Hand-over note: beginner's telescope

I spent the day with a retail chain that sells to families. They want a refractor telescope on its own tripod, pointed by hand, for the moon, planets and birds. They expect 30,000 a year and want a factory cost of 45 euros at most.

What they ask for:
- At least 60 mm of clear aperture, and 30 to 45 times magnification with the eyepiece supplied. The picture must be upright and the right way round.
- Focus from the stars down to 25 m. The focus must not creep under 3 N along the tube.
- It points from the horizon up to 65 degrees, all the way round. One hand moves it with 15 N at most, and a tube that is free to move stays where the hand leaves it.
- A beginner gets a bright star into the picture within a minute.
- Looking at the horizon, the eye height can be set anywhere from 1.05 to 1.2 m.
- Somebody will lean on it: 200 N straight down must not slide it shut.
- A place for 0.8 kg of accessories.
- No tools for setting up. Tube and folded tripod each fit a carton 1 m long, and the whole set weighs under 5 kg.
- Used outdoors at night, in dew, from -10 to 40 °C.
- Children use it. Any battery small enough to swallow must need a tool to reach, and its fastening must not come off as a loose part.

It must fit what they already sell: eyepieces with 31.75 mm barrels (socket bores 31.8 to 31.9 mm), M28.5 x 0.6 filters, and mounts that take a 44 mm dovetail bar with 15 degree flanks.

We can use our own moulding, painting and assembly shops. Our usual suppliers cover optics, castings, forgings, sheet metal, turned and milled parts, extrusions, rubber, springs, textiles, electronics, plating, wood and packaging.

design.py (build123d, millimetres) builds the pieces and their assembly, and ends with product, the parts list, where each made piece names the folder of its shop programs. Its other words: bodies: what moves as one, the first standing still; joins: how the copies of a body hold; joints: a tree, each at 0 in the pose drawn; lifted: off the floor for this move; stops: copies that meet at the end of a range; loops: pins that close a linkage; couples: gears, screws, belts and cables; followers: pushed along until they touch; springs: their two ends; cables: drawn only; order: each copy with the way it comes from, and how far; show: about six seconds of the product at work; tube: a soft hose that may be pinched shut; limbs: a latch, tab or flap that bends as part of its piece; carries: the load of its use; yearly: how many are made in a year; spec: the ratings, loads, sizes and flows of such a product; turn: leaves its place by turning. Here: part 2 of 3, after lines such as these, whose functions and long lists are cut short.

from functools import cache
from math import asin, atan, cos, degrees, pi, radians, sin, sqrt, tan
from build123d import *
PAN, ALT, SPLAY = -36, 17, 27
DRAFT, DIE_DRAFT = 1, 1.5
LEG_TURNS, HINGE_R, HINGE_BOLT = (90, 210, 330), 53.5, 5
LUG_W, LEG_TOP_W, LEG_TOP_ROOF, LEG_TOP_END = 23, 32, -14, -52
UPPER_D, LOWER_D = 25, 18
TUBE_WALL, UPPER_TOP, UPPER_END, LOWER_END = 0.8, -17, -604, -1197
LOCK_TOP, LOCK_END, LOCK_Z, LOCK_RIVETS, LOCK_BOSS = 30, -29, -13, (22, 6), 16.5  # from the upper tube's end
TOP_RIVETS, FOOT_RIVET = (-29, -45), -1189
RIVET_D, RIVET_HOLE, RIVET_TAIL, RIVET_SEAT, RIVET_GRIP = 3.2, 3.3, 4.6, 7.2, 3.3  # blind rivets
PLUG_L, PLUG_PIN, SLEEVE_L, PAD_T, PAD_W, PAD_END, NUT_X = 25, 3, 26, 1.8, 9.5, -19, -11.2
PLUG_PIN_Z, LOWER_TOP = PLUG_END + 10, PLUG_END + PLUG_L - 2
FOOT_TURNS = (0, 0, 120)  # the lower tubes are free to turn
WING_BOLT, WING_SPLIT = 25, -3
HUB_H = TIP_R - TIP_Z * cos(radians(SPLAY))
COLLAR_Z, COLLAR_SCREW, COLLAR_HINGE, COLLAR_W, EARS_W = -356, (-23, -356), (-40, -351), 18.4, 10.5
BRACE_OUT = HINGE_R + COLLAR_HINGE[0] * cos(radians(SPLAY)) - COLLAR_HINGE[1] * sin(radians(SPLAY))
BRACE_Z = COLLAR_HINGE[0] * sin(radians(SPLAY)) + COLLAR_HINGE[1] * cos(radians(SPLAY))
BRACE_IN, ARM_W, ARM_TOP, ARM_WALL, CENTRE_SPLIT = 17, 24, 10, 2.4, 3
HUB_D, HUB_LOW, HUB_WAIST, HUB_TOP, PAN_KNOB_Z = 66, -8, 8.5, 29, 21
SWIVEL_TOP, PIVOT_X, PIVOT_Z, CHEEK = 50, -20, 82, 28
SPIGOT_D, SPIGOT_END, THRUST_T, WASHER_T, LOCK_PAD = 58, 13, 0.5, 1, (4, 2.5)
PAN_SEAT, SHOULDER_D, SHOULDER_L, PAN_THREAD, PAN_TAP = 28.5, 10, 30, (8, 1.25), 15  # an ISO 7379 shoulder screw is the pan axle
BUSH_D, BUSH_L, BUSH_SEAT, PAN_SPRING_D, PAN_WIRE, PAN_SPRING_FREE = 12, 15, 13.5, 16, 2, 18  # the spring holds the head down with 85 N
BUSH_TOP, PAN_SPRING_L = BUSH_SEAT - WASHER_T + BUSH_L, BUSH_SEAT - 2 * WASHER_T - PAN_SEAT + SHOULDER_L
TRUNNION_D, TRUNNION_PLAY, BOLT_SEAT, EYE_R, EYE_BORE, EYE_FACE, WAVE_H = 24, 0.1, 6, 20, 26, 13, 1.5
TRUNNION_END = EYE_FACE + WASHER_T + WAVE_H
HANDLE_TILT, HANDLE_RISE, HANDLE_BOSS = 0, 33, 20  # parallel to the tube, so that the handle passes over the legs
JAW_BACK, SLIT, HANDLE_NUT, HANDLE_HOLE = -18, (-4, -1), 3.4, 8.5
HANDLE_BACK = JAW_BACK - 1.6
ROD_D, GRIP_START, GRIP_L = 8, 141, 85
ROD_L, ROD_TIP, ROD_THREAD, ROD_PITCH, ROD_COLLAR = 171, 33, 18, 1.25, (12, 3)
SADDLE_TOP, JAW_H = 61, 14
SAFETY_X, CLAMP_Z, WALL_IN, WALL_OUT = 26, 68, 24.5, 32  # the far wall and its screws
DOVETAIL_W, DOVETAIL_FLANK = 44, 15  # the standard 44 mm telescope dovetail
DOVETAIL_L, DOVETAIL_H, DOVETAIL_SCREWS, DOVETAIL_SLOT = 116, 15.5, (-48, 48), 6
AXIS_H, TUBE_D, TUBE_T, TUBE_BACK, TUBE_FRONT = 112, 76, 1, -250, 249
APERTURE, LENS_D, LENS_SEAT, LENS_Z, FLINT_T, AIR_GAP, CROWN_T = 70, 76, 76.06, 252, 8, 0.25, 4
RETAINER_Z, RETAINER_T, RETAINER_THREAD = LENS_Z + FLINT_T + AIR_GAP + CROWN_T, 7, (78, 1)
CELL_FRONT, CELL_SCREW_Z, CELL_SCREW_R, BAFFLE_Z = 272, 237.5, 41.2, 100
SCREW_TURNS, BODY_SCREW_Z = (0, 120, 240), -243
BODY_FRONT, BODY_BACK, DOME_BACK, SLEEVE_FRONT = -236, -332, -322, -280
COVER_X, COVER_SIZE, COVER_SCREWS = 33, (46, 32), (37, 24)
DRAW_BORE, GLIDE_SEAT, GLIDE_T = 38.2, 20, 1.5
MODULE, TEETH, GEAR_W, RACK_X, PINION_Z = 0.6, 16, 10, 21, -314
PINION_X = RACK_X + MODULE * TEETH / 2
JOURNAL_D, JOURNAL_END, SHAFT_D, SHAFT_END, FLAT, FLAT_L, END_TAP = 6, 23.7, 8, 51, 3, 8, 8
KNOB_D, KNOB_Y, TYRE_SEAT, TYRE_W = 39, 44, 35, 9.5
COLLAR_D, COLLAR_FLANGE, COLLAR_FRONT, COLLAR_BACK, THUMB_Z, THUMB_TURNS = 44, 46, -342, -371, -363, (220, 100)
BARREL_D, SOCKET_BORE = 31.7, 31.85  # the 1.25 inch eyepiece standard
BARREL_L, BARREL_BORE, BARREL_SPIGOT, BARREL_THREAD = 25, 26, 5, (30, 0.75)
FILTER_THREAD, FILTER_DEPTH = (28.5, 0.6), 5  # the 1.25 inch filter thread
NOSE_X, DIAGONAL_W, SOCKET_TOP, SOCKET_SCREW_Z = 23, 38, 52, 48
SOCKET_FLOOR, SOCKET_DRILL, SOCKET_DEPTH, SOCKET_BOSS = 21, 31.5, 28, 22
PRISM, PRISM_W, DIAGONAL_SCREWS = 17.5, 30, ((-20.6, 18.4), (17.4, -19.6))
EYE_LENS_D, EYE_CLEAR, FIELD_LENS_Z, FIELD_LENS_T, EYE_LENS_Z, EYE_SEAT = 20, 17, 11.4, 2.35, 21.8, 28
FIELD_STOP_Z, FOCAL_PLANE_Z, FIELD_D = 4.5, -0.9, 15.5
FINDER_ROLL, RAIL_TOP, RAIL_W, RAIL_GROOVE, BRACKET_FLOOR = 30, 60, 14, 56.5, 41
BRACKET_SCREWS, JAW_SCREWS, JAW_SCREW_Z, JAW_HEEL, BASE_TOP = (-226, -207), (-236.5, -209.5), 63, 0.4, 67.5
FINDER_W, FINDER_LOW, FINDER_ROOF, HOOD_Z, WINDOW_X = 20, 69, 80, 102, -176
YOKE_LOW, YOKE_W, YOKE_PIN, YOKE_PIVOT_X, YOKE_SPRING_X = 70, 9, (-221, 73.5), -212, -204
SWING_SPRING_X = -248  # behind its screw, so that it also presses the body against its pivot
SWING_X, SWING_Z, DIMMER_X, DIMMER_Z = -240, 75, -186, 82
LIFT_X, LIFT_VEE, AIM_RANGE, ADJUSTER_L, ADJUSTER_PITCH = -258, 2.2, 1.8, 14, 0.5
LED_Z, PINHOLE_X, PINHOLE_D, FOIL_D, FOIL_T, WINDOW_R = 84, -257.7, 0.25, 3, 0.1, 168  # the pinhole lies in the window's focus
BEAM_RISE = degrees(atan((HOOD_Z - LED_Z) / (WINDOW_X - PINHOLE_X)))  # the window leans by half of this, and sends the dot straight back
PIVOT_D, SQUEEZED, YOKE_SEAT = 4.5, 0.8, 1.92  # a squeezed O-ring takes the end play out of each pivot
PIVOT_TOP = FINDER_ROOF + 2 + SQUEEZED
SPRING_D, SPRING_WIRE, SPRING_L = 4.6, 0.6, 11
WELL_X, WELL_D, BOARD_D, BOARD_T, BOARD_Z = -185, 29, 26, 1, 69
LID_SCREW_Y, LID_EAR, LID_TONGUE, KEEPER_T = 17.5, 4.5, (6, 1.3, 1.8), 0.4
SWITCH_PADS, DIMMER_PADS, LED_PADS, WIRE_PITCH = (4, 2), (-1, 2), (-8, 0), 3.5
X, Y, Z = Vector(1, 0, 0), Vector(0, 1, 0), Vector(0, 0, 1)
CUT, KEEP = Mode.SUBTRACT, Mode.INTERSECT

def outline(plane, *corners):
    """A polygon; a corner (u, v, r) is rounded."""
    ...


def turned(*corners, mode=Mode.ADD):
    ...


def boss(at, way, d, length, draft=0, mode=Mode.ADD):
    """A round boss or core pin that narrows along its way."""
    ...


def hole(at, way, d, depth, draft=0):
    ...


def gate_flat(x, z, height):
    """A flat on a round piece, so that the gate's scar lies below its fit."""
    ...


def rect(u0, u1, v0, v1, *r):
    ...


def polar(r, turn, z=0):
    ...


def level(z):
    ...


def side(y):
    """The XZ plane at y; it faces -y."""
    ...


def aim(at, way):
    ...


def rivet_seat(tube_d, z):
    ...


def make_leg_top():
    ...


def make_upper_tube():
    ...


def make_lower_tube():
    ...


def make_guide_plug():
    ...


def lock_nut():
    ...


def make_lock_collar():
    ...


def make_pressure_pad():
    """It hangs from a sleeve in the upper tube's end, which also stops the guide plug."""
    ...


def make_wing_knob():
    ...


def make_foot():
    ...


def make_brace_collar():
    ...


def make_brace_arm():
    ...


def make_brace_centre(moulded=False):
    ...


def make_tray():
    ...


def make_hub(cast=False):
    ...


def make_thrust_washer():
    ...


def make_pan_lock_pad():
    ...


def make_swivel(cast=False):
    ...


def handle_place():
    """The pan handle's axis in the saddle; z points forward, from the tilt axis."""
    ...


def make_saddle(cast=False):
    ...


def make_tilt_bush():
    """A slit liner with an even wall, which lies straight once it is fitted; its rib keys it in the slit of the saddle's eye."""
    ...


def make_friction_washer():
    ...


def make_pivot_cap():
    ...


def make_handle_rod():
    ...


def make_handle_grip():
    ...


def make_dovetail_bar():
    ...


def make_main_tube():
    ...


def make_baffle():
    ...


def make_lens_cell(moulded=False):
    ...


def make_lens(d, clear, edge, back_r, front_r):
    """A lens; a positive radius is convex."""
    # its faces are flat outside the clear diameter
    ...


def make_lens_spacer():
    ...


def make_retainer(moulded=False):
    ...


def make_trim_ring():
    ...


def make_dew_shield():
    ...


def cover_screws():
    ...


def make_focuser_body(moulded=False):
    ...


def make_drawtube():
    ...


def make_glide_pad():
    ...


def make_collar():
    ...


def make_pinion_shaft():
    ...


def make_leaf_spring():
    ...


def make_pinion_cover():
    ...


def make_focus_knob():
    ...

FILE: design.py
@cache
def make_knob_tyre():
    with BuildPart() as tyre:
        turned(*rect(TYRE_SEAT / 2 - 0.5, KNOB_D / 2, 0, TYRE_W))
        with BuildSketch(), PolarLocations(KNOB_D / 2 + 0.3, 36, 5):
            Circle(0.9)
        extrude(amount=TYRE_W, mode=CUT)
    return tyre.part


# ---------------------------------------------------------------- diagonal and eyepiece

DIAGONAL_SHAPE = [(20, 21, 1), (-26.8, 21, 0.6), (17.4, -23.2), (20, -23.2)]

def roof_cradle():
    """Two ribs that bear a roof face of the prism outside the beam, and wedge it against the lands; z runs in from the diagonal's side."""
    with BuildPart() as cradle:
        with BuildSketch(Plane.XY.rotated((0, 0, 45))), Locations((11, -6), (11, 6)):
            Rectangle(9, 1.4)
        extrude(amount=8, taper=0.5)
        split(bisect_by=Plane((0, 0, DIAGONAL_W / 2), z_dir=(1, 1, sqrt(2))), keep=Keep.BOTTOM)
    return cradle.part


@cache
def make_diagonal_housing(moulded=False):
    half, face, reamed = DIAGONAL_W / 2, PRISM + 0.7, SOCKET_TOP - SOCKET_DEPTH
    with BuildPart() as housing:
        extrude(outline(Plane.XZ, *DIAGONAL_SHAPE), half, both=True, taper=0.5)
        turned((0, 20), (17.4, 20), (17.4, SOCKET_TOP - 8), (19.4, SOCKET_TOP - 7.5), (19.4, SOCKET_TOP - 0.2, 0.6), (17, SOCKET_TOP), (0, SOCKET_TOP))
        boss((0, -17, SOCKET_SCREW_Z), -Y, 7.4, SOCKET_BOSS - 17, DRAFT)
        boss((19, 0, 0), X, 34, NOSE_X - 19)
        room = (face, face), (-18, face), (-18, 16), (15.4, -17.4), (face, -17.4)
        with BuildPart(mode=CUT):  # the prism's room, less three lands for its entry and exit faces
            extrude(outline(side(half), *room), half + PRISM_W / 2, taper=0.5)
            for land, length in ((rect(-12.8, -11.6, 17, 19), 18), (rect(12.5, 13.8, 17, 19), 28), (rect(17, 19, 15.3, 16.6), 28)):
                extrude(outline(side(-PRISM_W / 2), *land), -length, taper=0.5, mode=CUT)
            extrude(outline(side(half), (PRISM, PRISM), (-14, PRISM), (PRISM, -14)), half + PRISM_W / 2)
        add(Plane((0, -half, 0), Z, Y) * roof_cradle())
        hole((0, 0, SOCKET_TOP), -Z, SOCKET_DRILL, SOCKET_TOP - SOCKET_FLOOR, 0.5)
        hole((0, 0, SOCKET_FLOOR), -Z, 22, 4)
        hole((NOSE_X, 0, 0), -X, BARREL_THREAD[0] - moulded * 1.4, 7)
        hole((0, -SOCKET_BOSS, SOCKET_SCREW_Z), Y, 4.04, 5, 0.6)
        hole((0, 0, SOCKET_SCREW_Z), -Y, 3.2, SOCKET_BOSS)
        for x, z in DIAGONAL_SCREWS:
            hole((x, half, z), -Y, 1.8, 6, 0.6)
        if not moulded:
            hole((0, 0, reamed), Z, SOCKET_DRILL, SOCKET_DEPTH)
            hole((0, 0, reamed + 0.5), Z, SOCKET_BORE, SOCKET_DEPTH)
    return housing.part


@cache
def make_diagonal_cover():
    with BuildPart() as cover:
        extrude(outline(Plane.XY, *DIAGONAL_SHAPE), -2, taper=DRAFT)
        add(roof_cradle())
        for x, y in DIAGONAL_SCREWS:
            hole((x, y, 0), -Z, 2.5, 2)
    return cover.part


@cache
def make_roof_prism():
    with BuildPart() as prism:
        extrude(outline(Plane.XZ, (PRISM, PRISM), (-13, PRISM), (-13, 13), (13, -13), (PRISM, -13)), PRISM_W / 2, both=True)
        extrude(outline(Plane((0, 0, 0), Y, (1, 0, -1)), (0, 0), (30, 30), (-30, 30)), 30, both=True, mode=KEEP)
    return prism.part


@cache
def make_barrel():
    r, spigot = BARREL_D / 2, BARREL_THREAD[0] / 2
    with BuildPart() as barrel:
        turned((BARREL_BORE / 2, BARREL_SPIGOT), (spigot - 0.5, BARREL_SPIGOT), (spigot, BARREL_SPIGOT - 0.5), (spigot, 1.5), (spigot - 0.55, 1.5), (spigot - 0.55, 0), (r, 0),
               (r, 0.4 - BARREL_L), (r - 0.4, -BARREL_L), (BARREL_BORE / 2, -BARREL_L))
        hole((0, 0, -BARREL_L), Z, FILTER_THREAD[0] - FILTER_THREAD[1], FILTER_DEPTH + 3)
        hole((0, 0, -BARREL_L), Z, FILTER_THREAD[0], FILTER_DEPTH)
    return barrel.part


@cache
def make_eyepiece_body(moulded=False):
    bore = EYE_LENS_D / 2
    with BuildPart() as body:
        turned((14.6, 0), (16.6, 0), (16.9, 28, 6), (18.4, 32.5), (18.3, 33.3), (16.5, 33.3), (14.5, 30.2), (9.9, 30.2), (EYE_CLEAR / 2, EYE_SEAT + 0.8), (EYE_CLEAR / 2, EYE_SEAT),
               (bore + 0.08, EYE_SEAT), (bore + 0.25, 10), (bore + 1.6, 10), (bore + 1.8, EYE_SEAT), (14.3, EYE_SEAT))
        if not moulded:
            hole((0, 0, 0), Z, BARREL_THREAD[0] - BARREL_THREAD[1], BARREL_SPIGOT + 2)
            hole((0, 0, 0), Z, BARREL_THREAD[0], BARREL_SPIGOT + 0.5)
    return body.part


@cache
def make_eyepiece_spacer():
    height = EYE_LENS_Z - FIELD_LENS_Z - FIELD_LENS_T
    with BuildPart() as spacer:
        turned((8.7, 0), (EYE_LENS_D / 2, 0), (EYE_LENS_D / 2 - 0.07, height), (8.63, height))
        gate_flat(9.65, 0, height)
    return spacer.part


@cache
def make_field_stop():
    top, lip = FIELD_LENS_Z - FIELD_STOP_Z, FOCAL_PLANE_Z - FIELD_STOP_Z
    with BuildPart() as stop:
        turned((FIELD_D / 2, lip - 0.5), (9.95, lip - 0.5), (10.05, 0), (14.2, 0), (14.2, 1.3), (10.05, 1.3), (9.95, top), (8.85, top),
               (8.72, lip + 0.5), (FIELD_D / 2, lip + 0.5))
    return stop.part


# ---------------------------------------------------------------- red-dot finder

@cache
def make_finder_bracket():
    half = RAIL_W / 2
    with BuildPart() as bracket:
        plan = outline(level(BRACKET_FLOOR), *rect(-297, -199, -half - 0.15, half + 0.15, 2))
        extrude(plan, 26, taper=0.5)
        ribs = [p for x in (-276, -282, -288) for p in ((x, 66 + (x + 276) / 5, 0.8), (x - 3.5, 66 + (x + 276) / 5, 0.8), (x - 4.7, 63.5 + (x + 276) / 5))]
        shape = [(-198, 40), (-198, RAIL_TOP), (-248, RAIL_TOP), (-250, 52, 1), (-272, 52, 2), *ribs, (-296, 58), (-298, 50), (-298, 40)]
        extrude(outline(Plane.XZ, *shape), half + 1, both=True, mode=KEEP)
        extrude(outline(level(BRACKET_FLOOR), *rect(-248, -199, -half - 0.15, half + 0.15, 2)), -5, taper=DRAFT)
        hole((-250, 0, 0), X, TUBE_D, 55)
        extrude(outline(level(RAIL_TOP), *rect(-245.5, -201.5, -3.7, 3.7, 1)), BRACKET_FLOOR - RAIL_TOP, taper=DRAFT, mode=CUT)
        for x0, x1, z in ((-274, -250, 49.5), (-294, -276.5, 57), (-287, -276.5, 60)):
            extrude(outline(level(BRACKET_FLOOR), *rect(x0, x1, -4.8, 4.8, 1)), z - BRACKET_FLOOR, taper=DRAFT, mode=CUT)
        for way in (-1, 1):  # the rail's two grooves
            groove = (way * (half - 1.6), RAIL_GROOVE), (way * (half + 0.4), RAIL_GROOVE - 2), (way * (half + 0.4), RAIL_GROOVE + 2)
            extrude(outline(Plane.YZ.offset(-251), *groove), 53, mode=CUT)
        for x in BRACKET_SCREWS:
            hole((x, 0, BRACKET_FLOOR), -Z, 3.4, 4)
    return bracket.part


@cache
def make_finder_jaw():
    half = RAIL_W / 2
    with BuildPart() as jaw:
        extrude(outline(side(-half), *rect(-246, -200, RAIL_GROOVE - 2.5, BASE_TOP, 0.6)), 3, taper=DRAFT)
        extrude(outline(Plane.YZ.offset(-245), (-half, RAIL_GROOVE - 1.5), (-half + 1.1, RAIL_GROOVE - 0.4), (-half + 1.1, RAIL_GROOVE + 0.5), (-half, RAIL_GROOVE + 1.6)), 44)
        extrude(outline(side(-half), *rect(-245, -201, BASE_TOP - 1.5, BASE_TOP)), -JAW_HEEL)  # the heel on which the jaw rocks
        for x in JAW_SCREWS:
            hole((x, -half, JAW_SCREW_Z), -Y, 3.3, 3)
    return jaw.part


@cache
def make_finder_base():
    half, (px, pz) = RAIL_W / 2 - JAW_HEEL, YOKE_PIN
    with BuildPart() as base:
        extrude(outline(level(BASE_TOP), *rect(-265, -201, -half, half, 2)), RAIL_TOP - BASE_TOP, taper=0.5)
        extrude(outline(Plane.XZ, (-266, RAIL_TOP), (-247, RAIL_TOP), (-249, BASE_TOP - 4), (-266, BASE_TOP - 4)), half, both=True, mode=CUT)
        extrude(outline(level(RAIL_TOP), *rect(-245, -203.5, -4.4, 4.4, 1)), 5.2, taper=DRAFT, mode=CUT)
        extrude(outline(level(BASE_TOP), *rect(px - 8, px + 4, -2.76, 2.5)), pz + 3.3 - BASE_TOP, taper=0.5)  # the yoke's hinge
        hole((px, YOKE_SEAT, pz), Y, 4.4, 1)
        boss((YOKE_SPRING_X, 0, BASE_TOP), Z, 3, 3, 3)
        hole((px, -3, pz), Y, 2.1, 6)
        hole((LIFT_X, 0, BASE_TOP), -Z, 4, 4)
        for x in JAW_SCREWS:
            hole((x, -half, JAW_SCREW_Z), Y, 3.3, RAIL_W)
    return base.part


@cache
def make_finder_yoke():
    half, (px, pz) = YOKE_W / 2, YOKE_PIN
    with BuildPart() as yoke:
        extrude(outline(level(YOKE_LOW), *rect(-262, -200, -half - 0.05, half + 0.05, 1)), FINDER_ROOF - YOKE_LOW, taper=0.5)
        for x0, x1 in ((-256.5, YOKE_PIVOT_X - 2.5), (YOKE_PIVOT_X + 2.5, -201.3)):
            extrude(outline(level(YOKE_LOW), *rect(x0, x1, -2.75, 2.75)), BASE_TOP + SPRING_L - YOKE_LOW, taper=0.5, mode=CUT)
        boss((YOKE_PIVOT_X, 0, FINDER_ROOF), Z, PIVOT_D, PIVOT_TOP - FINDER_ROOF)  # the body's pivot, on which the screw seats
        hole((YOKE_PIVOT_X, 0, PIVOT_TOP), -Z, 1.8, 10)
        hole((px, -half - 1, pz), Y, 2.1, YOKE_W + 2)
        vee = (-LIFT_VEE, YOKE_LOW), (LIFT_VEE, YOKE_LOW), (0, YOKE_LOW + LIFT_VEE)  # centres the yoke on the tip of its screw
        extrude(outline(Plane.YZ.offset(LIFT_X - 5), *vee), 8, mode=CUT)
        hole((SWING_SPRING_X, 0, SWING_Z), Y, 5.2, half + 1)
    return yoke.part


def window_seat():
    return Plane((WINDOW_X, 0, HOOD_Z), Y, (cos(radians(BEAM_RISE / 2)), 0, sin(radians(BEAM_RISE / 2))))


@cache
def make_finder_body():
    half, roof = FINDER_W / 2, FINDER_ROOF + 2
    with BuildPart() as body:
        shape = [(-268, FINDER_LOW, 0.6), (-170, FINDER_LOW, 13), (-170, 93), (-199.5, 93), (-200.5, roof, 1), (-256, roof), (-257.5, LED_Z + 3.4, 0.6), (-268, LED_Z + 3.4, 0.6)]
        extrude(outline(Plane.XZ, *shape), half, both=True, taper=0.5)
        boss((-200, 0, HOOD_Z), X, 25, 34)
        with Locations((WELL_X, 0)):
            add(Solid.make_cylinder(WELL_D / 2, 2.5, level(BOARD_Z)))
        boss((WELL_X, 0, BOARD_Z + 2.5), Z, WELL_D, 1.2, 70)
        extrude(outline(side(9), *rect(WELL_X - 3.5, WELL_X + 3.5, BOARD_Z, BOARD_Z + 6)), 9 - LID_SCREW_Y - 4, taper=0.5)  # ear for the lid's screw
        (width, _, thick), rim = LID_TONGUE, WELL_D / 2
        with BuildPart():  # the eye for the lid's tongue
            extrude(outline(side(-12), *rect(WELL_X - width / 2 - 2.2, WELL_X + width / 2 + 2.2, BOARD_Z - thick - 2.4, BOARD_Z + 2.5, 1)), rim - 10, taper=0.5)
            hole((WELL_X, 0, BOARD_Z), -Z, WELL_D + 0.2, 5)
            extrude(outline(side(-rim - 2), *rect(WELL_X - width / 2 - 0.2, WELL_X + width / 2 + 0.2, BOARD_Z - thick - 0.1, BOARD_Z)), -4, taper=0.5, mode=CUT)
        boss((SWING_X, -half, SWING_Z), -Y, 8, 2, DRAFT)
        with BuildPart(mode=CUT):
            boss((-166, 0, HOOD_Z), -X, 22.3, 12, 0.5)
            split(bisect_by=window_seat())
        hole((WINDOW_X + 2, 0, HOOD_Z), -X, 20.6, 26, 0.5)
        extrude(outline(Plane.YZ.offset(-169), *rect(-8, 8, 74, 88.5)), -6, taper=DRAFT, mode=CUT)
        for x0, x1, z in ((-266, -190, FINDER_ROOF), (-197.5, -177.5, 89), (-266, -262, LED_Z + 2.2)):
            extrude(outline(level(FINDER_LOW - 1), *rect(x0, x1, -8.2, 8.2)), z - FINDER_LOW + 1, taper=0.5, mode=CUT)
        hole((WELL_X, 0, BOARD_Z - 1), Z, BOARD_D + 0.3, 2)
        for d, depth in ((4.1, 6), (3.15, PINHOLE_X + 268), (1.5, 13)):  # the seat of LED and foil
            hole((-268, 0, LED_Z), X, d, depth)
        hole((YOKE_PIVOT_X, 0, FINDER_ROOF), Z, PIVOT_D + 0.2, 3)
        hole((WELL_X, LID_SCREW_Y, BOARD_Z), Z, 3, 7)
        hole((SWING_X, -half - 2, SWING_Z), Y, 4.03, 4.5, 0.6)
        hole((DIMMER_X, 0, DIMMER_Z), -Y, 6.2, half)
    return body.part


@cache
def make_pinhole_foil():
    with BuildPart() as foil:
        turned(*rect(PINHOLE_D / 2, FOIL_D / 2, 0, FOIL_T))
    return foil.part

@cache
def make_finder_board():
    with BuildPart() as board:
        boss((0, 0, 0), Z, BOARD_D, BOARD_T)
    return board.part

@cache
def make_battery_lid():
    r, (width, reach, thick) = WELL_D / 2, LID_TONGUE
    with BuildPart() as lid:
        extrude(outline(Plane.XY, *rect(-width / 2, width / 2, -r - 2, 0)), -thick, taper=DRAFT)  # the tongue
        boss((0, 0, 0), -Z, 2 * (r + reach), thick, DRAFT, KEEP)
        turned((0, -7), (r - 0.4, -7, 2), (r, 0), (0, 0))
        extrude(outline(Plane.XY, (-4, 10), (4, 10), (4, LID_SCREW_Y + 4, 2.5), (-4, LID_SCREW_Y + 4, 2.5)), -LID_EAR, taper=DRAFT)
        turned((0, -5.5), (r - 1.8, -5.5, 0.5), (r - 1.6, 0), (0, 0), mode=CUT)
        hole((0, LID_SCREW_Y, 0), -Z, 2.4, LID_EAR)
        hole((0, LID_SCREW_Y, 0), -Z, 4.4, KEEPER_T + 0.1)  # for the washer that keeps the screw in the lid
    return lid.part


def wheel(d, height, grooves):
    """A thumbwheel with a grooved rim, standing on z = 0."""
    boss((0, 0, 0), Z, d, height, 0.6)
    with PolarLocations(d / 2 + 0.2, grooves, 180 / grooves):
        add(Solid.make_cone(0.55, 0.55 + height / 80, height), mode=CUT)


@cache
def make_adjuster_wheel():
    with BuildPart() as part:
        wheel(12, 5, 16)
        hole((0, 0, 0), Z, 3.05, 5)
        turned((3.1, 0), (3.2, 3), (4.3, 3), (4.4, 0), mode=CUT)
    return part.part


@cache
def make_dimmer_wheel():
    with BuildPart() as part:
        wheel(18, 7, 24)
        turned((0, 0), (7.2, 0), (7.1, 5), (3.6, 5), (3.5, 2.4), (0, 2.4), mode=CUT)
        with BuildSketch(level(2.4)):
            Circle(2.06)
            Polygon(*rect(1.26, 3, -3, 3), align=None, mode=CUT)
        extrude(amount=2.1, mode=CUT)
        hole((0, 0, 0), Z, 2.2, 7)
        hole((0, 0, 7), -Z, 4.4, 1.2)
    return part.part


# ---------------------------------------------------------------- bought parts

HEXAGON = {3: (5.5, 2.4), 4: (7, 3.2), 5: (8, 4.7), 6: (10, 5.2), 8: (13, 6.8), 10: (16, 8.4)}  # across flats, height of a nut
PAN_HEAD = {2: (4, 1.6), 2.2: (4.2, 1.8), 2.9: (5.5, 2.4), 3: (5.6, 2.4), 4: (8, 3.1), 5: (9.5, 3.7)}


def hexagon(d, height):
    with BuildSketch() as sketch:
        RegularPolygon(HEXAGON[d][0] / 2, 6, major_radius=False)
    extrude(sketch.sketch, height)


@cache
def make_screw(d, length):
    head, height = PAN_HEAD[d]
    with BuildPart() as screw:
        turned((0, height), (head / 2, height, 0.6 * height), (head / 2, 0), (d / 2, 0), (d / 2, 0.2 * d - length), (0.3 * d, -length), (0, -length))
        with Locations((0, 0, height)), PolarLocations(0, 2, 0, 180):
            Box(0.55 * head, 0.13 * head, height, mode=CUT)
    return screw.part


@cache
def make_socket_screw():
    with BuildPart() as screw:
        boss((0, 0, 0), Z, 3.8, 2)
        boss((0, 0, 0), -Z, 2, 8)
        with BuildSketch(level(2)):
            RegularPolygon(0.75, 6, major_radius=False)
        extrude(amount=-1.1, mode=CUT)
    return screw.part


@cache
def make_bolt(d, length):
    with BuildPart() as bolt:
        hexagon(d, {6: 4, 10: 6.4}[d])
        boss((0, 0, 0), -Z, d, length)
    return bolt.part


@cache
def make_nut(d, ring=0):
    flats, height = HEXAGON[d]
    with BuildPart() as nut:
        hexagon(d, height)
        if ring:
            boss((0, 0, height), Z, 0.94 * flats, ring, 15)
        hole((0, 0, 0), Z, d, height + ring)
    return nut.part


@cache
def make_ring(bore, d, height):
    """A washer, pin or coil spring, standing on z = 0."""
    with BuildPart() as ring:
        turned(*rect(bore / 2, d / 2, 0, height))
    return ring.part


@cache
def make_rod(d, length, bore=0):
    """A stud or a threaded insert, hanging from z = 0."""
    with BuildPart() as rod:
        turned(*rect(bore / 2, d / 2, -length, 0))
    return rod.part


@cache
def make_rivet(stem=True):
    """A set blind rivet; a break-head mandrel leaves no stem, and so a short tail."""
    grip = RIVET_GRIP
    with BuildPart() as rivet:
        turned((0, 0.4), (0.9, 0.4), (0.9, 1.3), (3.35, 1.3, 1.2), (3.35, 0), (RIVET_D / 2, 0), (RIVET_D / 2, -grip - 0.1), (RIVET_TAIL / 2, -grip - 0.5),
               (RIVET_TAIL / 2, -grip - 1.8), (1.7, -grip - 3.2), (1.45, -grip - 4.5, 0.6), (0, -grip - 4.5))
        if not stem:
            hole((0, 0, -grip - 2), -Z, RIVET_TAIL, 3)
            hole((0, 0, 1), -Z, 1.8, 2 * grip)
    return rivet.part


@cache
def make_o_ring(bore):
    with BuildPart() as ring:
        Torus(bore / 2 + 0.5, 0.5)
    return ring.part


@cache
def make_shoulder_screw():
    r, d = SHOULDER_D / 2 - 0.015, PAN_THREAD[0]
    with BuildPart() as screw:
        turned((0, SHOULDER_L + 7), (8, SHOULDER_L + 7, 0.8), (8, SHOULDER_L), (r, SHOULDER_L), (r, 0), (3.1, 0), (3.1, -2.8), (d / 2, -2.8), (d / 2, -13), (0, -13))
        with BuildSketch(level(SHOULDER_L + 7)):
            RegularPolygon(2.5, 6, major_radius=False)
        extrude(amount=-4.2, mode=CUT)
    return screw.part


@cache
def make_pan_bush():
    bore, r, end = SHOULDER_D / 2, BUSH_D / 2, WASHER_T - BUSH_L
    with BuildPart() as bush:
        turned((bore + 0.3, WASHER_T), (9, WASHER_T, 0.2), (9, 0), (r, 0), (r, end + 0.8), (r - 0.8 * tan(radians(30)), end), (bore, end), (bore, WASHER_T - 0.3))
    return bush.part


@cache
def make_wave_washer():
    """At its working height, where it presses with 45 N."""
    rise = (WAVE_H - 0.4) / 2
    rims = [Edge.make_spline([polar(d / 2, turn, rise + rise * cos(radians(3 * turn))) for turn in range(0, 360, 10)], periodic=True) for d in (24.7, 29.6)]
    with BuildPart() as washer:
        extrude(Face.make_surface_from_curves(*rims), 0.4, dir=Z)
    return washer.part


@cache
def make_thumbscrew(d, length, head, height):
    with BuildPart() as screw:
        wheel(head, height, 16)
        boss((0, 0, 0), -Z, d, length)
    return screw.part


@cache
def make_star_knob():
    with BuildPart() as knob:
        with BuildSketch(level(8)) as star:
            Circle(12.5)
            with PolarLocations(14, 7):
                Circle(3.75, mode=CUT)
            fillet(star.vertices(), 1.5)
        extrude(amount=8)
        with Locations((0, 0, -6.5)):
            Sphere(22.5, mode=KEEP)
        boss((0, 0, 0), Z, 12, 8)
        hole((0, 0, 0), Z, 6, 10)
    return knob.part


@cache
def make_star_knob_stud():
    with BuildPart() as stud:
        boss((0, 0, 0), Z, 6, 10)
        boss((0, 0, 0), -Z, 5, 16)
    return stud.part


@cache
def make_led():
    with BuildPart() as led:
        turned((0, 0), (1.9, 0), (1.9, 1), (1.5, 1), (1.5, 5.16, 1.45), (0, 5.16))
        extrude(outline(Plane.XY, *rect(-1.5, 1.5, -0.25, 0.25)), -4)
    return led.part


@cache
def make_dimmer():
    with BuildPart() as pot:
        turned((2.05, -3), (0, -3), (0, -5), (6, -5), (6, 0), (3, 0), (3, 4), (2.05, 4))
    return pot.part


@cache
def make_dimmer_shaft():
    with BuildPart() as shaft:
        turned((0, -3), (2, -3), (2, 7), (1, 7), (1, 3), (0, 3))
        extrude(outline(level(7), *rect(1.2, 3, -3, 3)), -2.6, mode=CUT)
    return shaft.part


@cache
def make_dimmer_nut():
    with BuildPart() as nut:
        hexagon(5, 1.6)
        hole((0, 0, 0), Z, 6, 1.6)
    return nut.part


# ---------------------------------------------------------------- places

HUB = Pos(0, 0, HUB_H)
LEGS = [HUB * Rot(0, 0, turn) * Pos(HINGE_R, 0, 0) * Rot(0, -SPLAY, 0) for turn in LEG_TURNS]
LOCKS = [leg * Pos(0, 0, UPPER_END) for leg in LEGS]
LOWERS = [leg * Rot(0, 0, turn) for leg, turn in zip(LEGS, FOOT_TURNS)]
ARMS = [HUB * Rot(0, 0, turn) * Pos(0, 0, BRACE_Z) for turn in LEG_TURNS]
SWIVEL = HUB * Rot(0, 0, PAN)
TILT = SWIVEL * Pos(PIVOT_X, 0, PIVOT_Z) * Rot(0, -ALT, 0)
HANDLE = TILT * handle_place() * Pos(0, 0, HANDLE_BACK)
OPTIC = TILT * Pos(0, 0, AXIS_H) * Rot(0, 90, 0)
PINION = OPTIC * Pos(PINION_X, 0, PINION_Z) * Rot(90, 0, 0)
KNOBS = [PINION * Rot(turn, 0, 0) * Pos(0, 0, KNOB_Y) for turn in (0, 180)]
DIAGONAL = TILT * Pos(COLLAR_BACK - NOSE_X, 0, AXIS_H)
EYEPIECE = DIAGONAL * Pos(0, 0, SOCKET_TOP)
FINDER = TILT * Pos(0, 0, AXIS_H) * Rot(-FINDER_ROLL, 0, 0)
DIMMER = FINDER * Pos(DIMMER_X, -8.1, DIMMER_Z) * Rot(90, 0, 0)
ADJUSTERS = [FINDER * aim((LIFT_X, 0, YOKE_LOW + LIFT_VEE - 1.5 - ADJUSTER_L), -Z), FINDER * aim((SWING_X, -YOKE_W / 2 - ADJUSTER_L, SWING_Z), -Y)]
WINGS = [lock * aim((-LOWER_D / 2 - PAD_T - WING_BOLT, 0, LOCK_Z), -X) * Rot(0, 0, turn) for lock, turn in zip(LOCKS, (-10, 45, 75))]
FLANK_Y = DOVETAIL_W / 2 - (CLAMP_Z - SADDLE_TOP - 2.5) * tan(radians(DOVETAIL_FLANK))
PAN_PAD = HUB * aim((0, -SPIGOT_D / 2 + 0.2 - LOCK_PAD[1], PAN_KNOB_Z), -Y)
STAR_KNOBS = [PAN_PAD * Pos(0, 0, 16), TILT * aim((0, FLANK_Y + 16, CLAMP_Z), Y)]
SAFETY = TILT * aim((SAFETY_X, FLANK_Y - 0.13 + 25, CLAMP_Z), Y)
THUMBS = [*[OPTIC * aim(polar(BARREL_D / 2 + 12, turn, THUMB_Z), polar(1, turn)) for turn in THUMB_TURNS],
          DIAGONAL * aim((0, -BARREL_D / 2 - 12, SOCKET_SCREW_Z), -Y)]
CELL_SEATS = [OPTIC * aim(polar(CELL_SCREW_R, turn, CELL_SCREW_Z), polar(1, turn)) for turn in SCREW_TURNS]
NUT_R = TUBE_D / 2 - TUBE_T - 0.15  # where an M3 nut's corners meet the inside of the tube
BRACE_HINGES = [arm * Pos(x, 0, 0) for x in (BRACE_IN, BRACE_OUT) for arm in ARMS]
COLLAR_CLAMPS = [leg * Pos(COLLAR_SCREW[0], 0, COLLAR_SCREW[1]) for leg in LEGS]

if __name__ == "__main__":
    assembly = Compound(children=[
        HUB * make_hub(),  # Hub-1
        *[leg * make_leg_top() for leg in LEGS],  # Leg top
        *[leg * aim((0, LEG_TOP_W / 2, 0), Y) * make_screw(HINGE_BOLT, 40) for leg in LEGS],  # Leg screw
        *[leg * aim((0, -LEG_TOP_W / 2, 0), -Y) * make_nut(HINGE_BOLT, 1.5) for leg in LEGS],  # Leg nut
        *[leg * make_upper_tube() for leg in LEGS],  # Upper tube
        *[lock * make_lock_collar() for lock in LOCKS],  # Lock collar
        *[leg * aim(rivet_seat(UPPER_D, z), -X) * make_rivet() for leg in LEGS for z in TOP_RIVETS],  # Leg rivet
        *[lock * aim(rivet_seat(UPPER_D, z), -X) * make_rivet(stem=False) for lock in LOCKS for z in LOCK_RIVETS],  # Collar rivet
        *[lock * make_pressure_pad() for lock in LOCKS],  # Pressure pad
        *[lock * lock_nut() for lock in LOCKS],  # Lock nut
        *[wing * make_bolt(6, WING_BOLT) for wing in WINGS],  # Wing bolt
        *[wing * make_wing_knob() for wing in WINGS],  # Wing knob
        *[leg * make_lower_tube() for leg in LOWERS],  # Lower tube
        *[leg * make_guide_plug() for leg in LOWERS],  # Guide plug
        *[leg * aim((0, -11, PLUG_PIN_Z), Y) * make_ring(0, PLUG_PIN, 22) for leg in LOWERS],  # Plug pin
        *[leg * make_foot() for leg in LOWERS],  # Foot
        *[leg * aim(rivet_seat(LOWER_D, FOOT_RIVET), -X) * make_rivet() for leg in LOWERS],  # Foot rivet
        *[leg * make_brace_collar() for leg in LEGS],  # Brace collar
        *[at * aim((0, EARS_W / 2, 0), Y) * make_screw(4, 16) for at in COLLAR_CLAMPS],  # Collar screw
        *[at * aim((0, -EARS_W / 2, 0), -Y) * make_nut(4, 1.8) for at in COLLAR_CLAMPS],  # Collar nut
        *[arm * make_brace_arm() for arm in ARMS],  # Brace arm
        ARMS[0] * make_brace_centre(),  # Brace centre-1
        *[at * aim((0, ARM_W / 2, 0), Y) * make_screw(4, 30) for at in BRACE_HINGES],  # Brace screw
        *[at * aim((0, -ARM_W / 2, 0), -Y) * make_nut(4, 1.8) for at in BRACE_HINGES],  # Brace nut
        ARMS[0] * Pos(0, 0, ARM_TOP) * make_tray(),  # Tray-1
        HUB * Pos(0, 0, HUB_TOP) * make_thrust_washer(),  # Thrust washer-1
        SWIVEL * make_swivel(),  # Swivel-1
        HUB * aim((0, 0, BUSH_SEAT), -Z) * make_pan_bush(),  # Pan bush-1
        SWIVEL * Pos(0, 0, BUSH_SEAT - 2 * WASHER_T) * make_ring(SHOULDER_D + 0.1, 16, WASHER_T),  # Pan washer-1
        SWIVEL * Pos(0, 0, PAN_SEAT - SHOULDER_L) * make_ring(PAN_SPRING_D - 2 * PAN_WIRE, PAN_SPRING_D, PAN_SPRING_L),  # Pan spring-1
        SWIVEL * aim((0, 0, PAN_SEAT), -Z) * make_shoulder_screw(),  # Pan screw-1
        PAN_PAD * make_pan_lock_pad(),  # Pan lock pad-1
        *[at * make_star_knob() for at in STAR_KNOBS],  # Star knob
        *[at * make_star_knob_stud() for at in STAR_KNOBS],  # Star knob stud
        TILT * make_saddle(),  # Saddle-1
        TILT * Rot(0, -HANDLE_TILT, 0) * Rot(-90, 0, 0) * make_tilt_bush(),  # Tilt bush-1
        TILT * aim((0, EYE_FACE, 0), Y) * make_friction_washer(),  # Friction washer-1
        TILT * aim((0, TRUNNION_END - WAVE_H, 0), Y) * make_wave_washer(),  # Wave washer-1
        SWIVEL * Pos(PIVOT_X, BOLT_SEAT, PIVOT_Z) * Rot(90, 0, 0) * make_bolt(10, 25),  # Tilt bolt-1
        TILT * aim((0, TRUNNION_END, 0), Y) * make_ring(10.5, 30, 2.5),  # Tilt washer-1
        TILT * aim((0, TRUNNION_END + 2.5, 0), Y) * make_nut(10, 3),  # Pivot nut-1
        *[TILT * aim(way * CHEEK, way) * make_pivot_cap() for way in (-Y, Y)],  # Pivot cap
        HANDLE * make_ring(8.4, 16, 1.6),  # Handle washer-1
        HANDLE * Pos(0, 0, HANDLE_NUT - HANDLE_BACK) * Rot(0, 0, 30) * make_nut(ROD_D),  # Handle nut-1
        HANDLE * make_handle_rod(),  # Handle rod-1
        HANDLE * Pos(0, 0, -GRIP_START) * Rot(0, 0, -50) * make_handle_grip(),  # Handle grip-1
        SAFETY * make_thumbscrew(4, 25, 10, 8),  # Safety screw-1
        TILT * Pos(0, 0, SADDLE_TOP) * make_dovetail_bar(),  # Dovetail bar-1
        *[TILT * aim((x, 0, SADDLE_TOP + DOVETAIL_SLOT), -Z) * make_screw(5, 16) for x in DOVETAIL_SCREWS],  # Dovetail screw
        *[TILT * Pos(x, 0, AXIS_H - TUBE_D / 2 + TUBE_T + 0.2) * make_nut(5, 1.5) for x in DOVETAIL_SCREWS],  # Dovetail nut
        OPTIC * make_main_tube(),  # Main tube-1
        OPTIC * Pos(0, 0, BAFFLE_Z) * make_baffle(),  # Baffle-1
        OPTIC * make_lens_cell(),  # Lens cell-1
        *[at * make_ring(3.2, 7, 0.5) for at in CELL_SEATS],  # Cell washer
        *[at * Pos(0, 0, 0.5) * make_screw(3, 8) for at in CELL_SEATS],  # Cell screw
        *[at * aim((0, 0, NUT_R - CELL_SCREW_R), -Z) * make_nut(3) for at in CELL_SEATS],  # Cell nut
        OPTIC * Pos(0, 0, LENS_Z) * make_lens(LENS_D, APERTURE, FLINT_T, 1030, -251),  # Flint lens-1
        OPTIC * Pos(0, 0, LENS_Z + FLINT_T) * make_lens_spacer(),  # Lens spacer-1
        OPTIC * Pos(0, 0, RETAINER_Z - CROWN_T) * make_lens(LENS_D, APERTURE, CROWN_T, 248, 425),  # Crown lens-1
        OPTIC * Pos(0, 0, RETAINER_Z) * make_retainer(),  # Retainer-1
        OPTIC * make_trim_ring(),  # Trim ring-1
        OPTIC * make_dew_shield(),  # Dew shield-1
        OPTIC * make_focuser_body(),  # Focuser body-1
        *[OPTIC * aim(polar(TUBE_D / 2, turn, BODY_SCREW_Z), polar(1, turn)) * make_screw(2.9, 9.5) for turn in SCREW_TURNS],  # Focuser screw
        OPTIC * Rot(0, 0, 180) * Pos(GLIDE_SEAT, 0, BODY_BACK) * Rot(0, -89.5, 0) * Pos(25, 0, 0) * make_glide_pad(),  # Glide pad-1
        OPTIC * make_drawtube(),  # Drawtube-1
        OPTIC * make_collar(),  # Collar-1
        PINION * make_pinion_shaft(),  # Pinion shaft-1
        OPTIC * Plane((COVER_X, 0, PINION_Z), Y, -X).location * make_leaf_spring(),  # Leaf spring-1
        OPTIC * Plane((COVER_X, 0, PINION_Z), Y, X).location * make_pinion_cover(),  # Pinion cover-1
        *[OPTIC * aim((COVER_X + 1, y, z), X) * make_screw(2.9, 9.5) for y, z in cover_screws()],  # Cover screw
        *[at * make_focus_knob() for at in KNOBS],  # Focus knob
        *[at * make_knob_tyre() for at in KNOBS],  # Knob tyre
        *[at * Pos(0, 0, SHAFT_END - KNOB_Y + 2) * make_screw(3, 8) for at in KNOBS],  # Knob screw
        *[at * make_thumbscrew(3, 12, 8, 4) for at in THUMBS],  # Thumbscrew
        DIAGONAL * make_diagonal_housing(),  # Diagonal housing-1
        DIAGONAL * aim((0, -SOCKET_BOSS, SOCKET_SCREW_Z), -Y) * make_rod(4, 5, 3),  # Socket insert-1
        DIAGONAL * make_roof_prism(),  # Roof prism-1
        DIAGONAL * side(DIAGONAL_W / 2).location * make_diagonal_cover(),  # Diagonal cover-1
        *[DIAGONAL * aim((x, DIAGONAL_W / 2 + 2, z), Y) * make_screw(2.2, 6.5) for x, z in DIAGONAL_SCREWS],  # Diagonal screw

        *[at * make_barrel() for at in (DIAGONAL * aim((NOSE_X, 0, 0), -X), EYEPIECE * Pos(0, 0, FIELD_STOP_Z - BARREL_SPIGOT))],  # Barrel
        EYEPIECE * make_eyepiece_body(),  # Eyepiece body-1
        EYEPIECE * Pos(0, 0, FIELD_STOP_Z) * make_field_stop(),  # Field stop-1
        EYEPIECE * Pos(0, 0, FIELD_LENS_Z) * make_lens(EYE_LENS_D, EYE_CLEAR, FIELD_LENS_T, 0, 20.7),  # Field lens-1
        EYEPIECE * Pos(0, 0, FIELD_LENS_Z + FIELD_LENS_T) * make_eyepiece_spacer(),  # Eyepiece spacer-1
        EYEPIECE * aim((0, 0, EYE_SEAT), -Z) * make_lens(EYE_LENS_D, EYE_CLEAR, EYE_SEAT - EYE_LENS_Z, 62.9, 21.5),  # Eye lens-1
        FINDER * make_finder_bracket(),  # Finder bracket-1
        *[FINDER * Pos(x, 0, BRACKET_FLOOR) * make_screw(3, 10) for x in BRACKET_SCREWS],  # Bracket screw
        *[FINDER * aim((x, 0, NUT_R), -Z) * make_nut(3, 1.6) for x in BRACKET_SCREWS],  # Bracket nut
        FINDER * make_finder_base(),  # Finder base-1
        *[FINDER * at * make_finder_jaw() for at in (Pos(), Pos(sum(JAW_SCREWS), 0, 0) * Rot(0, 0, 180))],  # Finder jaw
        *[FINDER * aim((x, -FINDER_W / 2, JAW_SCREW_Z), -Y) * make_screw(3, 25) for x in JAW_SCREWS],  # Jaw screw
        *[FINDER * aim((x, FINDER_W / 2, JAW_SCREW_Z), Y) * make_nut(3, 1.6) for x in JAW_SCREWS],  # Jaw nut
        FINDER * make_finder_yoke(),  # Finder yoke-1
        FINDER * aim((YOKE_PIN[0], -7, YOKE_PIN[1]), Y) * make_ring(0, 2, 14),  # Yoke pin-1
        FINDER * aim((YOKE_PIN[0], YOKE_SEAT + SQUEEZED / 2, YOKE_PIN[1]), Y) * make_o_ring(2.2),  # Yoke ring-1
        FINDER * make_finder_body(),  # Finder body-1
        FINDER * Pos(YOKE_PIVOT_X, 0, PIVOT_TOP - SQUEEZED / 2) * make_o_ring(PIVOT_D),  # Finder pivot ring-1
        FINDER * Pos(YOKE_PIVOT_X, 0, PIVOT_TOP) * make_ring(2.7, 6, 0.5),  # Finder pivot washer-1
        FINDER * Pos(YOKE_PIVOT_X, 0, PIVOT_TOP + 0.5) * make_screw(2.2, 9.5),  # Finder pivot screw-1
        *[FINDER * at * make_ring(SPRING_D - 2 * SPRING_WIRE, SPRING_D, SPRING_L) for at in (Pos(YOKE_SPRING_X, 0, BASE_TOP), aim((SWING_SPRING_X, -2.8, SWING_Z), Y))],  # Aiming spring
        *[FINDER * at * make_rod(4, 4, 3) for at in (Pos(LIFT_X, 0, BASE_TOP), aim((SWING_X, -FINDER_W / 2 - 2, SWING_Z), -Y))],  # Adjuster insert
        *[at * make_rod(3, ADJUSTER_L) for at in ADJUSTERS],  # Adjuster screw
        *[at * Pos(0, 0, -5) * make_adjuster_wheel() for at in ADJUSTERS],  # Adjuster wheel
        FINDER * window_seat().location * make_lens(21.9, 20, 1.5, -WINDOW_R, WINDOW_R),  # Finder window-1
        FINDER * aim((PINHOLE_X, 0, LED_Z), -X) * make_pinhole_foil(),  # Pinhole foil-1
        FINDER * aim((-263, 0, LED_Z), X) * make_led(),  # LED-1
        DIMMER * make_dimmer(),  # Dimmer-1
        DIMMER * make_dimmer_shaft(),  # Dimmer shaft-1
        DIMMER * Pos(0, 0, 1.9) * make_dimmer_nut(),  # Dimmer nut-1
        DIMMER * Pos(0, 0, 2.5) * make_dimmer_wheel(),  # Dimmer wheel-1
        DIMMER * Pos(0, 0, 8.3) * make_screw(2, 4),  # Dimmer screw-1
        FINDER * Pos(WELL_X, 0, BOARD_Z) * make_finder_board(),  # Finder board-1
        FINDER * Pos(WELL_X, 0, BOARD_Z) * make_battery_lid(),  # Battery lid-1
        FINDER * aim((WELL_X, LID_SCREW_Y, BOARD_Z), -Z) * make_rod(3, 4, 2),  # Lid insert-1
        FINDER * aim((WELL_X, LID_SCREW_Y, BOARD_Z - LID_EAR), -Z) * make_socket_screw(),  # Lid screw-1
        FINDER * Pos(WELL_X, LID_SCREW_Y, BOARD_Z - KEEPER_T - 0.1) * make_ring(2, 4, KEEPER_T),  # Lid screw keeper-1
    ])


def point(place, *at):
    return [round(v, 3) for v in (place * Pos(*at)).position]


def way(place, *along):
    return [round(v, 5) for v in (place * Pos(*along)).position - place.position]


def copies(name, *numbers):
    return [f"{name}-{n}" for n in numbers]


def each(names, n=1):
    return [f"{name}-{n}" for name in names.split(", ")]


def made(name, material, finish, **more):
    return {name: {"folder": name.lower().replace(" ", "_"), "material": material, "finish": finish, **more}}


def bought(names, part, **more):
    return {name: {"bought": part, **more} for name in names.split(", ")}


def thread(male, d, pitch, start, end):
    return {"male": male, "d": d, "pitch": pitch, "from": list(start), "to": list(end)}


def joint(name, kind, on, place, at, axis, **more):
    return {"name": name, "type": kind, "on": on, "moves": name, "at": point(place, *at), "axis": way(place, *axis), **more}


def put(names, place, along, travel=40, **more):
    return {"put": [names] if isinstance(names, str) else names, "from": way(place, *along), "travel": travel, **more}


def group(name, steps, place, along, travel):
    return [{"group": name, "steps": steps}, put("@" + name, place, along, travel)]


def rivets(name, n):
    return copies(name, 2 * n - 1, 2 * n)


def leg_steps(n, leg, lower, wing):
    inner = [{"put": each("Lower tube", n)}, put(each("Guide plug", n), lower, Z), put(each("Plug pin", n), lower, Y)]
    knob = [{"put": each("Wing bolt", n)}, put(each("Wing knob", n), wing, Z)]  # moulded on
    collar = [{"put": each("Lock nut", n)}, put(each("Lock collar", n), leg, -X)]  # moulded on
    steps = [{"put": each("Upper tube", n)}, put(each("Brace collar", n), leg, Z, 380), put(each("Collar screw", n), leg, Y), put(each("Collar nut", n), leg, -Y),
             put(each("Pressure pad", n), leg, -Z), *group(f"collar {n}", collar, leg, -Z, 60), put(rivets("Collar rivet", n), leg, -X),
             *group(f"lower {n}", inner, leg, Z, 1200), put(each("Foot", n), lower, -Z), put(each("Foot rivet", n), lower, -X),
             *group(f"wing {n}", knob, wing, Z, 30), put(each("Leg top", n), leg, Z), put(rivets("Leg rivet", n), leg, -X)]
    return [*group(f"leg {n}", steps, leg, -Z, 40), put(each("Leg screw", n), leg, Y, 50), put(each("Leg nut", n), leg, -Y)]


def brace_steps(n, arm):
    return [{"put": each("Brace arm", n), "path": [way(arm, -2, 0, 25), way(arm, 0, 100, 0)]}, put(copies("Brace screw", n, n + 3), arm, Y, 32), put(copies("Brace nut", n, n + 3), arm, -Y, 8)]


def radial(name, place, turns, travel=20):
    return [put(f"{name}-{n}", place, polar(1, turn), travel) for n, turn in enumerate(turns, 1)]


def wire(pads, pin, finish, *through):
    """A lead from a pad of the finder's board."""
    start = (WELL_X + pads[0], pads[1] + pin * WIRE_PITCH / 2, BOARD_Z + BOARD_T), Z
    return {"d": 0.9, "finish": finish, "through": [["finder swing", point(FINDER, *at), way(FINDER, *along)] for at, along in (start, *through)]}


FINDER_STEPS = [
    {"put": ["Finder base-1"]}, put("Adjuster insert-1", FINDER, Z), put("Aiming spring-1", FINDER, Z), put("Yoke ring-1", FINDER, Y), put("Finder yoke-1", FINDER, Z),
    put("Yoke pin-1", FINDER, Y), put("Aiming spring-2", FINDER, Y),
    *group("sight", [
        {"put": ["Finder body-1"]}, put("Adjuster insert-2", FINDER, -Y), put("Lid insert-1", FINDER, -Z), put("Finder window-1", FINDER, X),
        put("Pinhole foil-1", FINDER, -X), put("LED-1", FINDER, -X),
        {"put": each("Dimmer, Dimmer shaft"), "path": [way(FINDER, 0, 8, 0), way(FINDER, 0, 0, -40)]}, put("Dimmer nut-1", DIMMER, Z),
        put("Dimmer wheel-1", DIMMER, Z), put("Dimmer screw-1", DIMMER, Z), put("Finder board-1", FINDER, -Z),
        {"group": "lid", "steps": [{"put": ["Battery lid-1"]}, put("Lid screw keeper-1", FINDER, Z)]},
        {"put": ["@lid"], "path": [way(FINDER, 0, LID_TONGUE[1], 0), way(FINDER, 0, 0, -30)]}, put("Lid screw-1", FINDER, -Z)], FINDER, Z, 40),
    *[put(name, FINDER, Z) for name in each("Finder pivot ring, Finder pivot washer, Finder pivot screw")],
    *[put(f"Adjuster {piece}-{n}", at, Z) for n, at in enumerate(ADJUSTERS, 1) for piece in ("screw", "wheel")]]
FOCUSER_STEPS = [
    {"put": ["Focuser body-1"]}, put("Glide pad-1", OPTIC, Z, 110), put("Drawtube-1", OPTIC, Z, 130), put("Collar-1", OPTIC, -Z),
    put("Pinion shaft-1", OPTIC, X), put("Leaf spring-1", OPTIC, X), put("Pinion cover-1", OPTIC, X), put(copies("Cover screw", 1, 2, 3, 4), OPTIC, X),
    *[step for n, at in enumerate(KNOBS, 1)
      for step in (*group(f"knob {n}", [{"put": each("Focus knob", n)}, put(each("Knob tyre", n), at, -Z)], at, Z, 40), put(each("Knob screw", n), at, Z))]]
TUBE_STEPS = [
    {"put": ["Main tube-1"]}, put("Dovetail bar-1", OPTIC, X), put(copies("Dovetail screw", 1, 2), OPTIC, X),
    put(copies("Dovetail nut", 1, 2), OPTIC, -X, path=[way(OPTIC, -20, 0, 0), way(OPTIC, 0, 0, 320)]), put("Baffle-1", OPTIC, Z, 170),
    put("Lens cell-1", OPTIC, Z), *radial("Cell washer", OPTIC, SCREW_TURNS), *radial("Cell screw", OPTIC, SCREW_TURNS),
    *[put(f"Cell nut-{n}", at, -Z, path=[way(at, 0, 0, -10), way(OPTIC, 0, 0, 50)]) for n, at in enumerate(CELL_SEATS, 1)],
    *[put(name, OPTIC, Z, 80) for name in each("Flint lens, Lens spacer, Crown lens, Retainer, Trim ring, Dew shield")],
    put("Finder bracket-1", FINDER, Z), put(copies("Bracket screw", 1, 2), FINDER, Z),
    put(copies("Bracket nut", 1, 2), FINDER, -Z, path=[way(FINDER, 0, 0, -15), way(FINDER, -60, 0, 0)]),
    *group("focuser", FOCUSER_STEPS, OPTIC, -Z, 40), *radial("Focuser screw", OPTIC, SCREW_TURNS), *group("finder", FINDER_STEPS, FINDER, Z, 40),
    put("Finder jaw-1", FINDER, -Y), put("Finder jaw-2", FINDER, Y), put(copies("Jaw screw", 1, 2), FINDER, -Y), put(copies("Jaw nut", 1, 2), FINDER, Y)]
DIAGONAL_STEPS = [
    {"put": ["Diagonal housing-1"]}, put("Socket insert-1", DIAGONAL, -Y), put("Roof prism-1", DIAGONAL, Y), put("Diagonal cover-1", DIAGONAL, Y),
    put(copies("Diagonal screw", 1, 2), DIAGONAL, Y), put("Barrel-1", DIAGONAL, X)]
EYEPIECE_STEPS = [
    {"put": ["Eyepiece body-1"]}, *[put(name, EYEPIECE, -Z) for name in each("Eye lens, Eyepiece spacer, Field lens, Field stop") + ["Barrel-2"]]]

NYLON, CAST, BLACK, GREY = "PA6-GF30", "aluminium A380", "#1c1d20 plastic", "#2c3036 plastic"
GLASS, BRIGHT, DARK = {"material": "glass", "finish": "clear"}, {"finish": "nickel"}, {"finish": "blackened steel"}
POT = "potentiometer 12 mm with switch, 2k2, M6 bush"
LIFT_TURNS, SWING_TURNS = (round(360 / ADJUSTER_PITCH * arm * tan(radians(AIM_RANGE - 0.1))) for arm in (YOKE_PIN[0] - LIFT_X, YOKE_PIVOT_X - SWING_X))
SETS = list(enumerate(zip(LEGS, LOWERS, ARMS, WINGS), 1))

product = {
    "name": "70 mm refractor telescope on an alt-azimuth tripod",
    "yearly": 30000,
    "pieces": {
        **made("Hub", CAST, "#2c3036 paint", threads=[thread(False, 5, 0.8, (0, -29.5, PAN_KNOB_Z), (0, -36.5, PAN_KNOB_Z))]),
        **made("Swivel", CAST, "#2c3036 paint", threads=[thread(False, *PAN_THREAD, (0, 0, PAN_SEAT), (0, 0, PAN_SEAT + PAN_TAP))]),
        **made("Saddle", CAST, "#2c3036 paint"),
        **made("Thrust washer", "PET", "white plastic"), **made("Friction washer", "PET", "white plastic"),
        **made("Tilt bush", "acetal (POM)", BLACK), **made("Pan lock pad", NYLON, BLACK), **made("Pan spring", "stainless steel 304", "stainless steel"),
        **made("Pivot cap", "ASA", "#e04a1c plastic"),
        **made("Handle rod", "stainless steel 304", "stainless steel", threads=[thread(True, ROD_D, ROD_PITCH, (0, 0, ROD_TIP), (0, 0, ROD_THREAD))]),
        **made("Handle grip", "ASA", GREY),
        **made("Leg top", NYLON, GREY), **made("Lock collar", NYLON, GREY), **made("Foot", NYLON, BLACK), **made("Wing knob", NYLON, BLACK),
        **made("Upper tube", "stainless steel 304", "stainless steel"), **made("Lower tube", "stainless steel 304", "stainless steel"),
        **made("Guide plug", "acetal (POM)", BLACK), **made("Pressure pad", NYLON, BLACK),
        **made("Brace collar", NYLON, GREY), **made("Brace arm", NYLON, GREY), **made("Brace centre", NYLON, GREY), **made("Tray", "ASA", GREY),
        **made("Dovetail bar", "aluminium 6063-T6", "#d9661a anodised aluminium"),
        **made("Main tube", "aluminium 6063-T6", "#182638 paint", inside="black paint"),
        **made("Baffle", "ASA", BLACK), **made("Dew shield", "ASA", GREY), **made("Trim ring", "ASA", "#d0d2d4 paint"), **made("Lens spacer", "PET", BLACK),
        **made("Lens cell", "ASA", GREY, threads=[thread(False, *RETAINER_THREAD, (0, 0, CELL_FRONT), (0, 0, RETAINER_Z))]),
        **made("Retainer", "ASA", BLACK, threads=[thread(True, *RETAINER_THREAD, (0, 0, 0), (0, 0, RETAINER_T))]),
        **made("Focuser body", "ASA", GREY), **made("Glide pad", "felt", "black felt"),
        **made("Drawtube", "ASA", GREY), **made("Collar", "aluminium 6061-T6", "#1c1d20 anodised aluminium"),
        **made("Pinion shaft", "brass C360", "nickel"), **made("Leaf spring", "stainless spring steel 301", "stainless steel", flexible=True),
        **made("Pinion cover", "stainless steel 304", "stainless steel"),
        **made("Focus knob", "ASA", "#d0d2d4 paint"), **made("Knob tyre", "TPE", "black rubber"),
        **made("Diagonal housing", "ASA", BLACK, threads=[thread(False, *BARREL_THREAD, (NOSE_X, 0, 0), (PRISM, 0, 0))]), **made("Diagonal cover", "ASA", BLACK),
        **made("Barrel", "aluminium 6061-T6", "aluminium", threads=[thread(True, *BARREL_THREAD, (0, 0, 1.5), (0, 0, BARREL_SPIGOT))]),
        **made("Eyepiece body", "ASA", BLACK, threads=[thread(False, *BARREL_THREAD, (0, 0, 0), (0, 0, BARREL_SPIGOT))]),
        **made("Eyepiece spacer", "ASA", BLACK), **made("Field stop", "ASA", BLACK),
        **made("Finder bracket", "ASA", BLACK), **made("Finder base", "ASA", BLACK), **made("Finder jaw", "ASA", BLACK), **made("Finder yoke", "ASA", BLACK),
        **made("Finder body", "ASA", BLACK), **made("Battery lid", "ASA", BLACK), **made("Adjuster wheel", "ASA", BLACK), **made("Dimmer wheel", "ASA", BLACK),
        **made("Aiming spring", "stainless steel 304", "stainless steel"), **made("Pinhole foil", "brass C260", "brass"), **made("Finder board", "FR4", "green"),
        **bought("Crown lens", "crown lens 76 mm of an air-spaced achromat, f 700, coated", grams=66, **GLASS),
        **bought("Flint lens", "flint lens 76 mm of an air-spaced achromat, f 700, coated", grams=118, **GLASS),
        **bought("Roof prism", "Amici roof prism, 20 mm clear", grams=26, **GLASS),
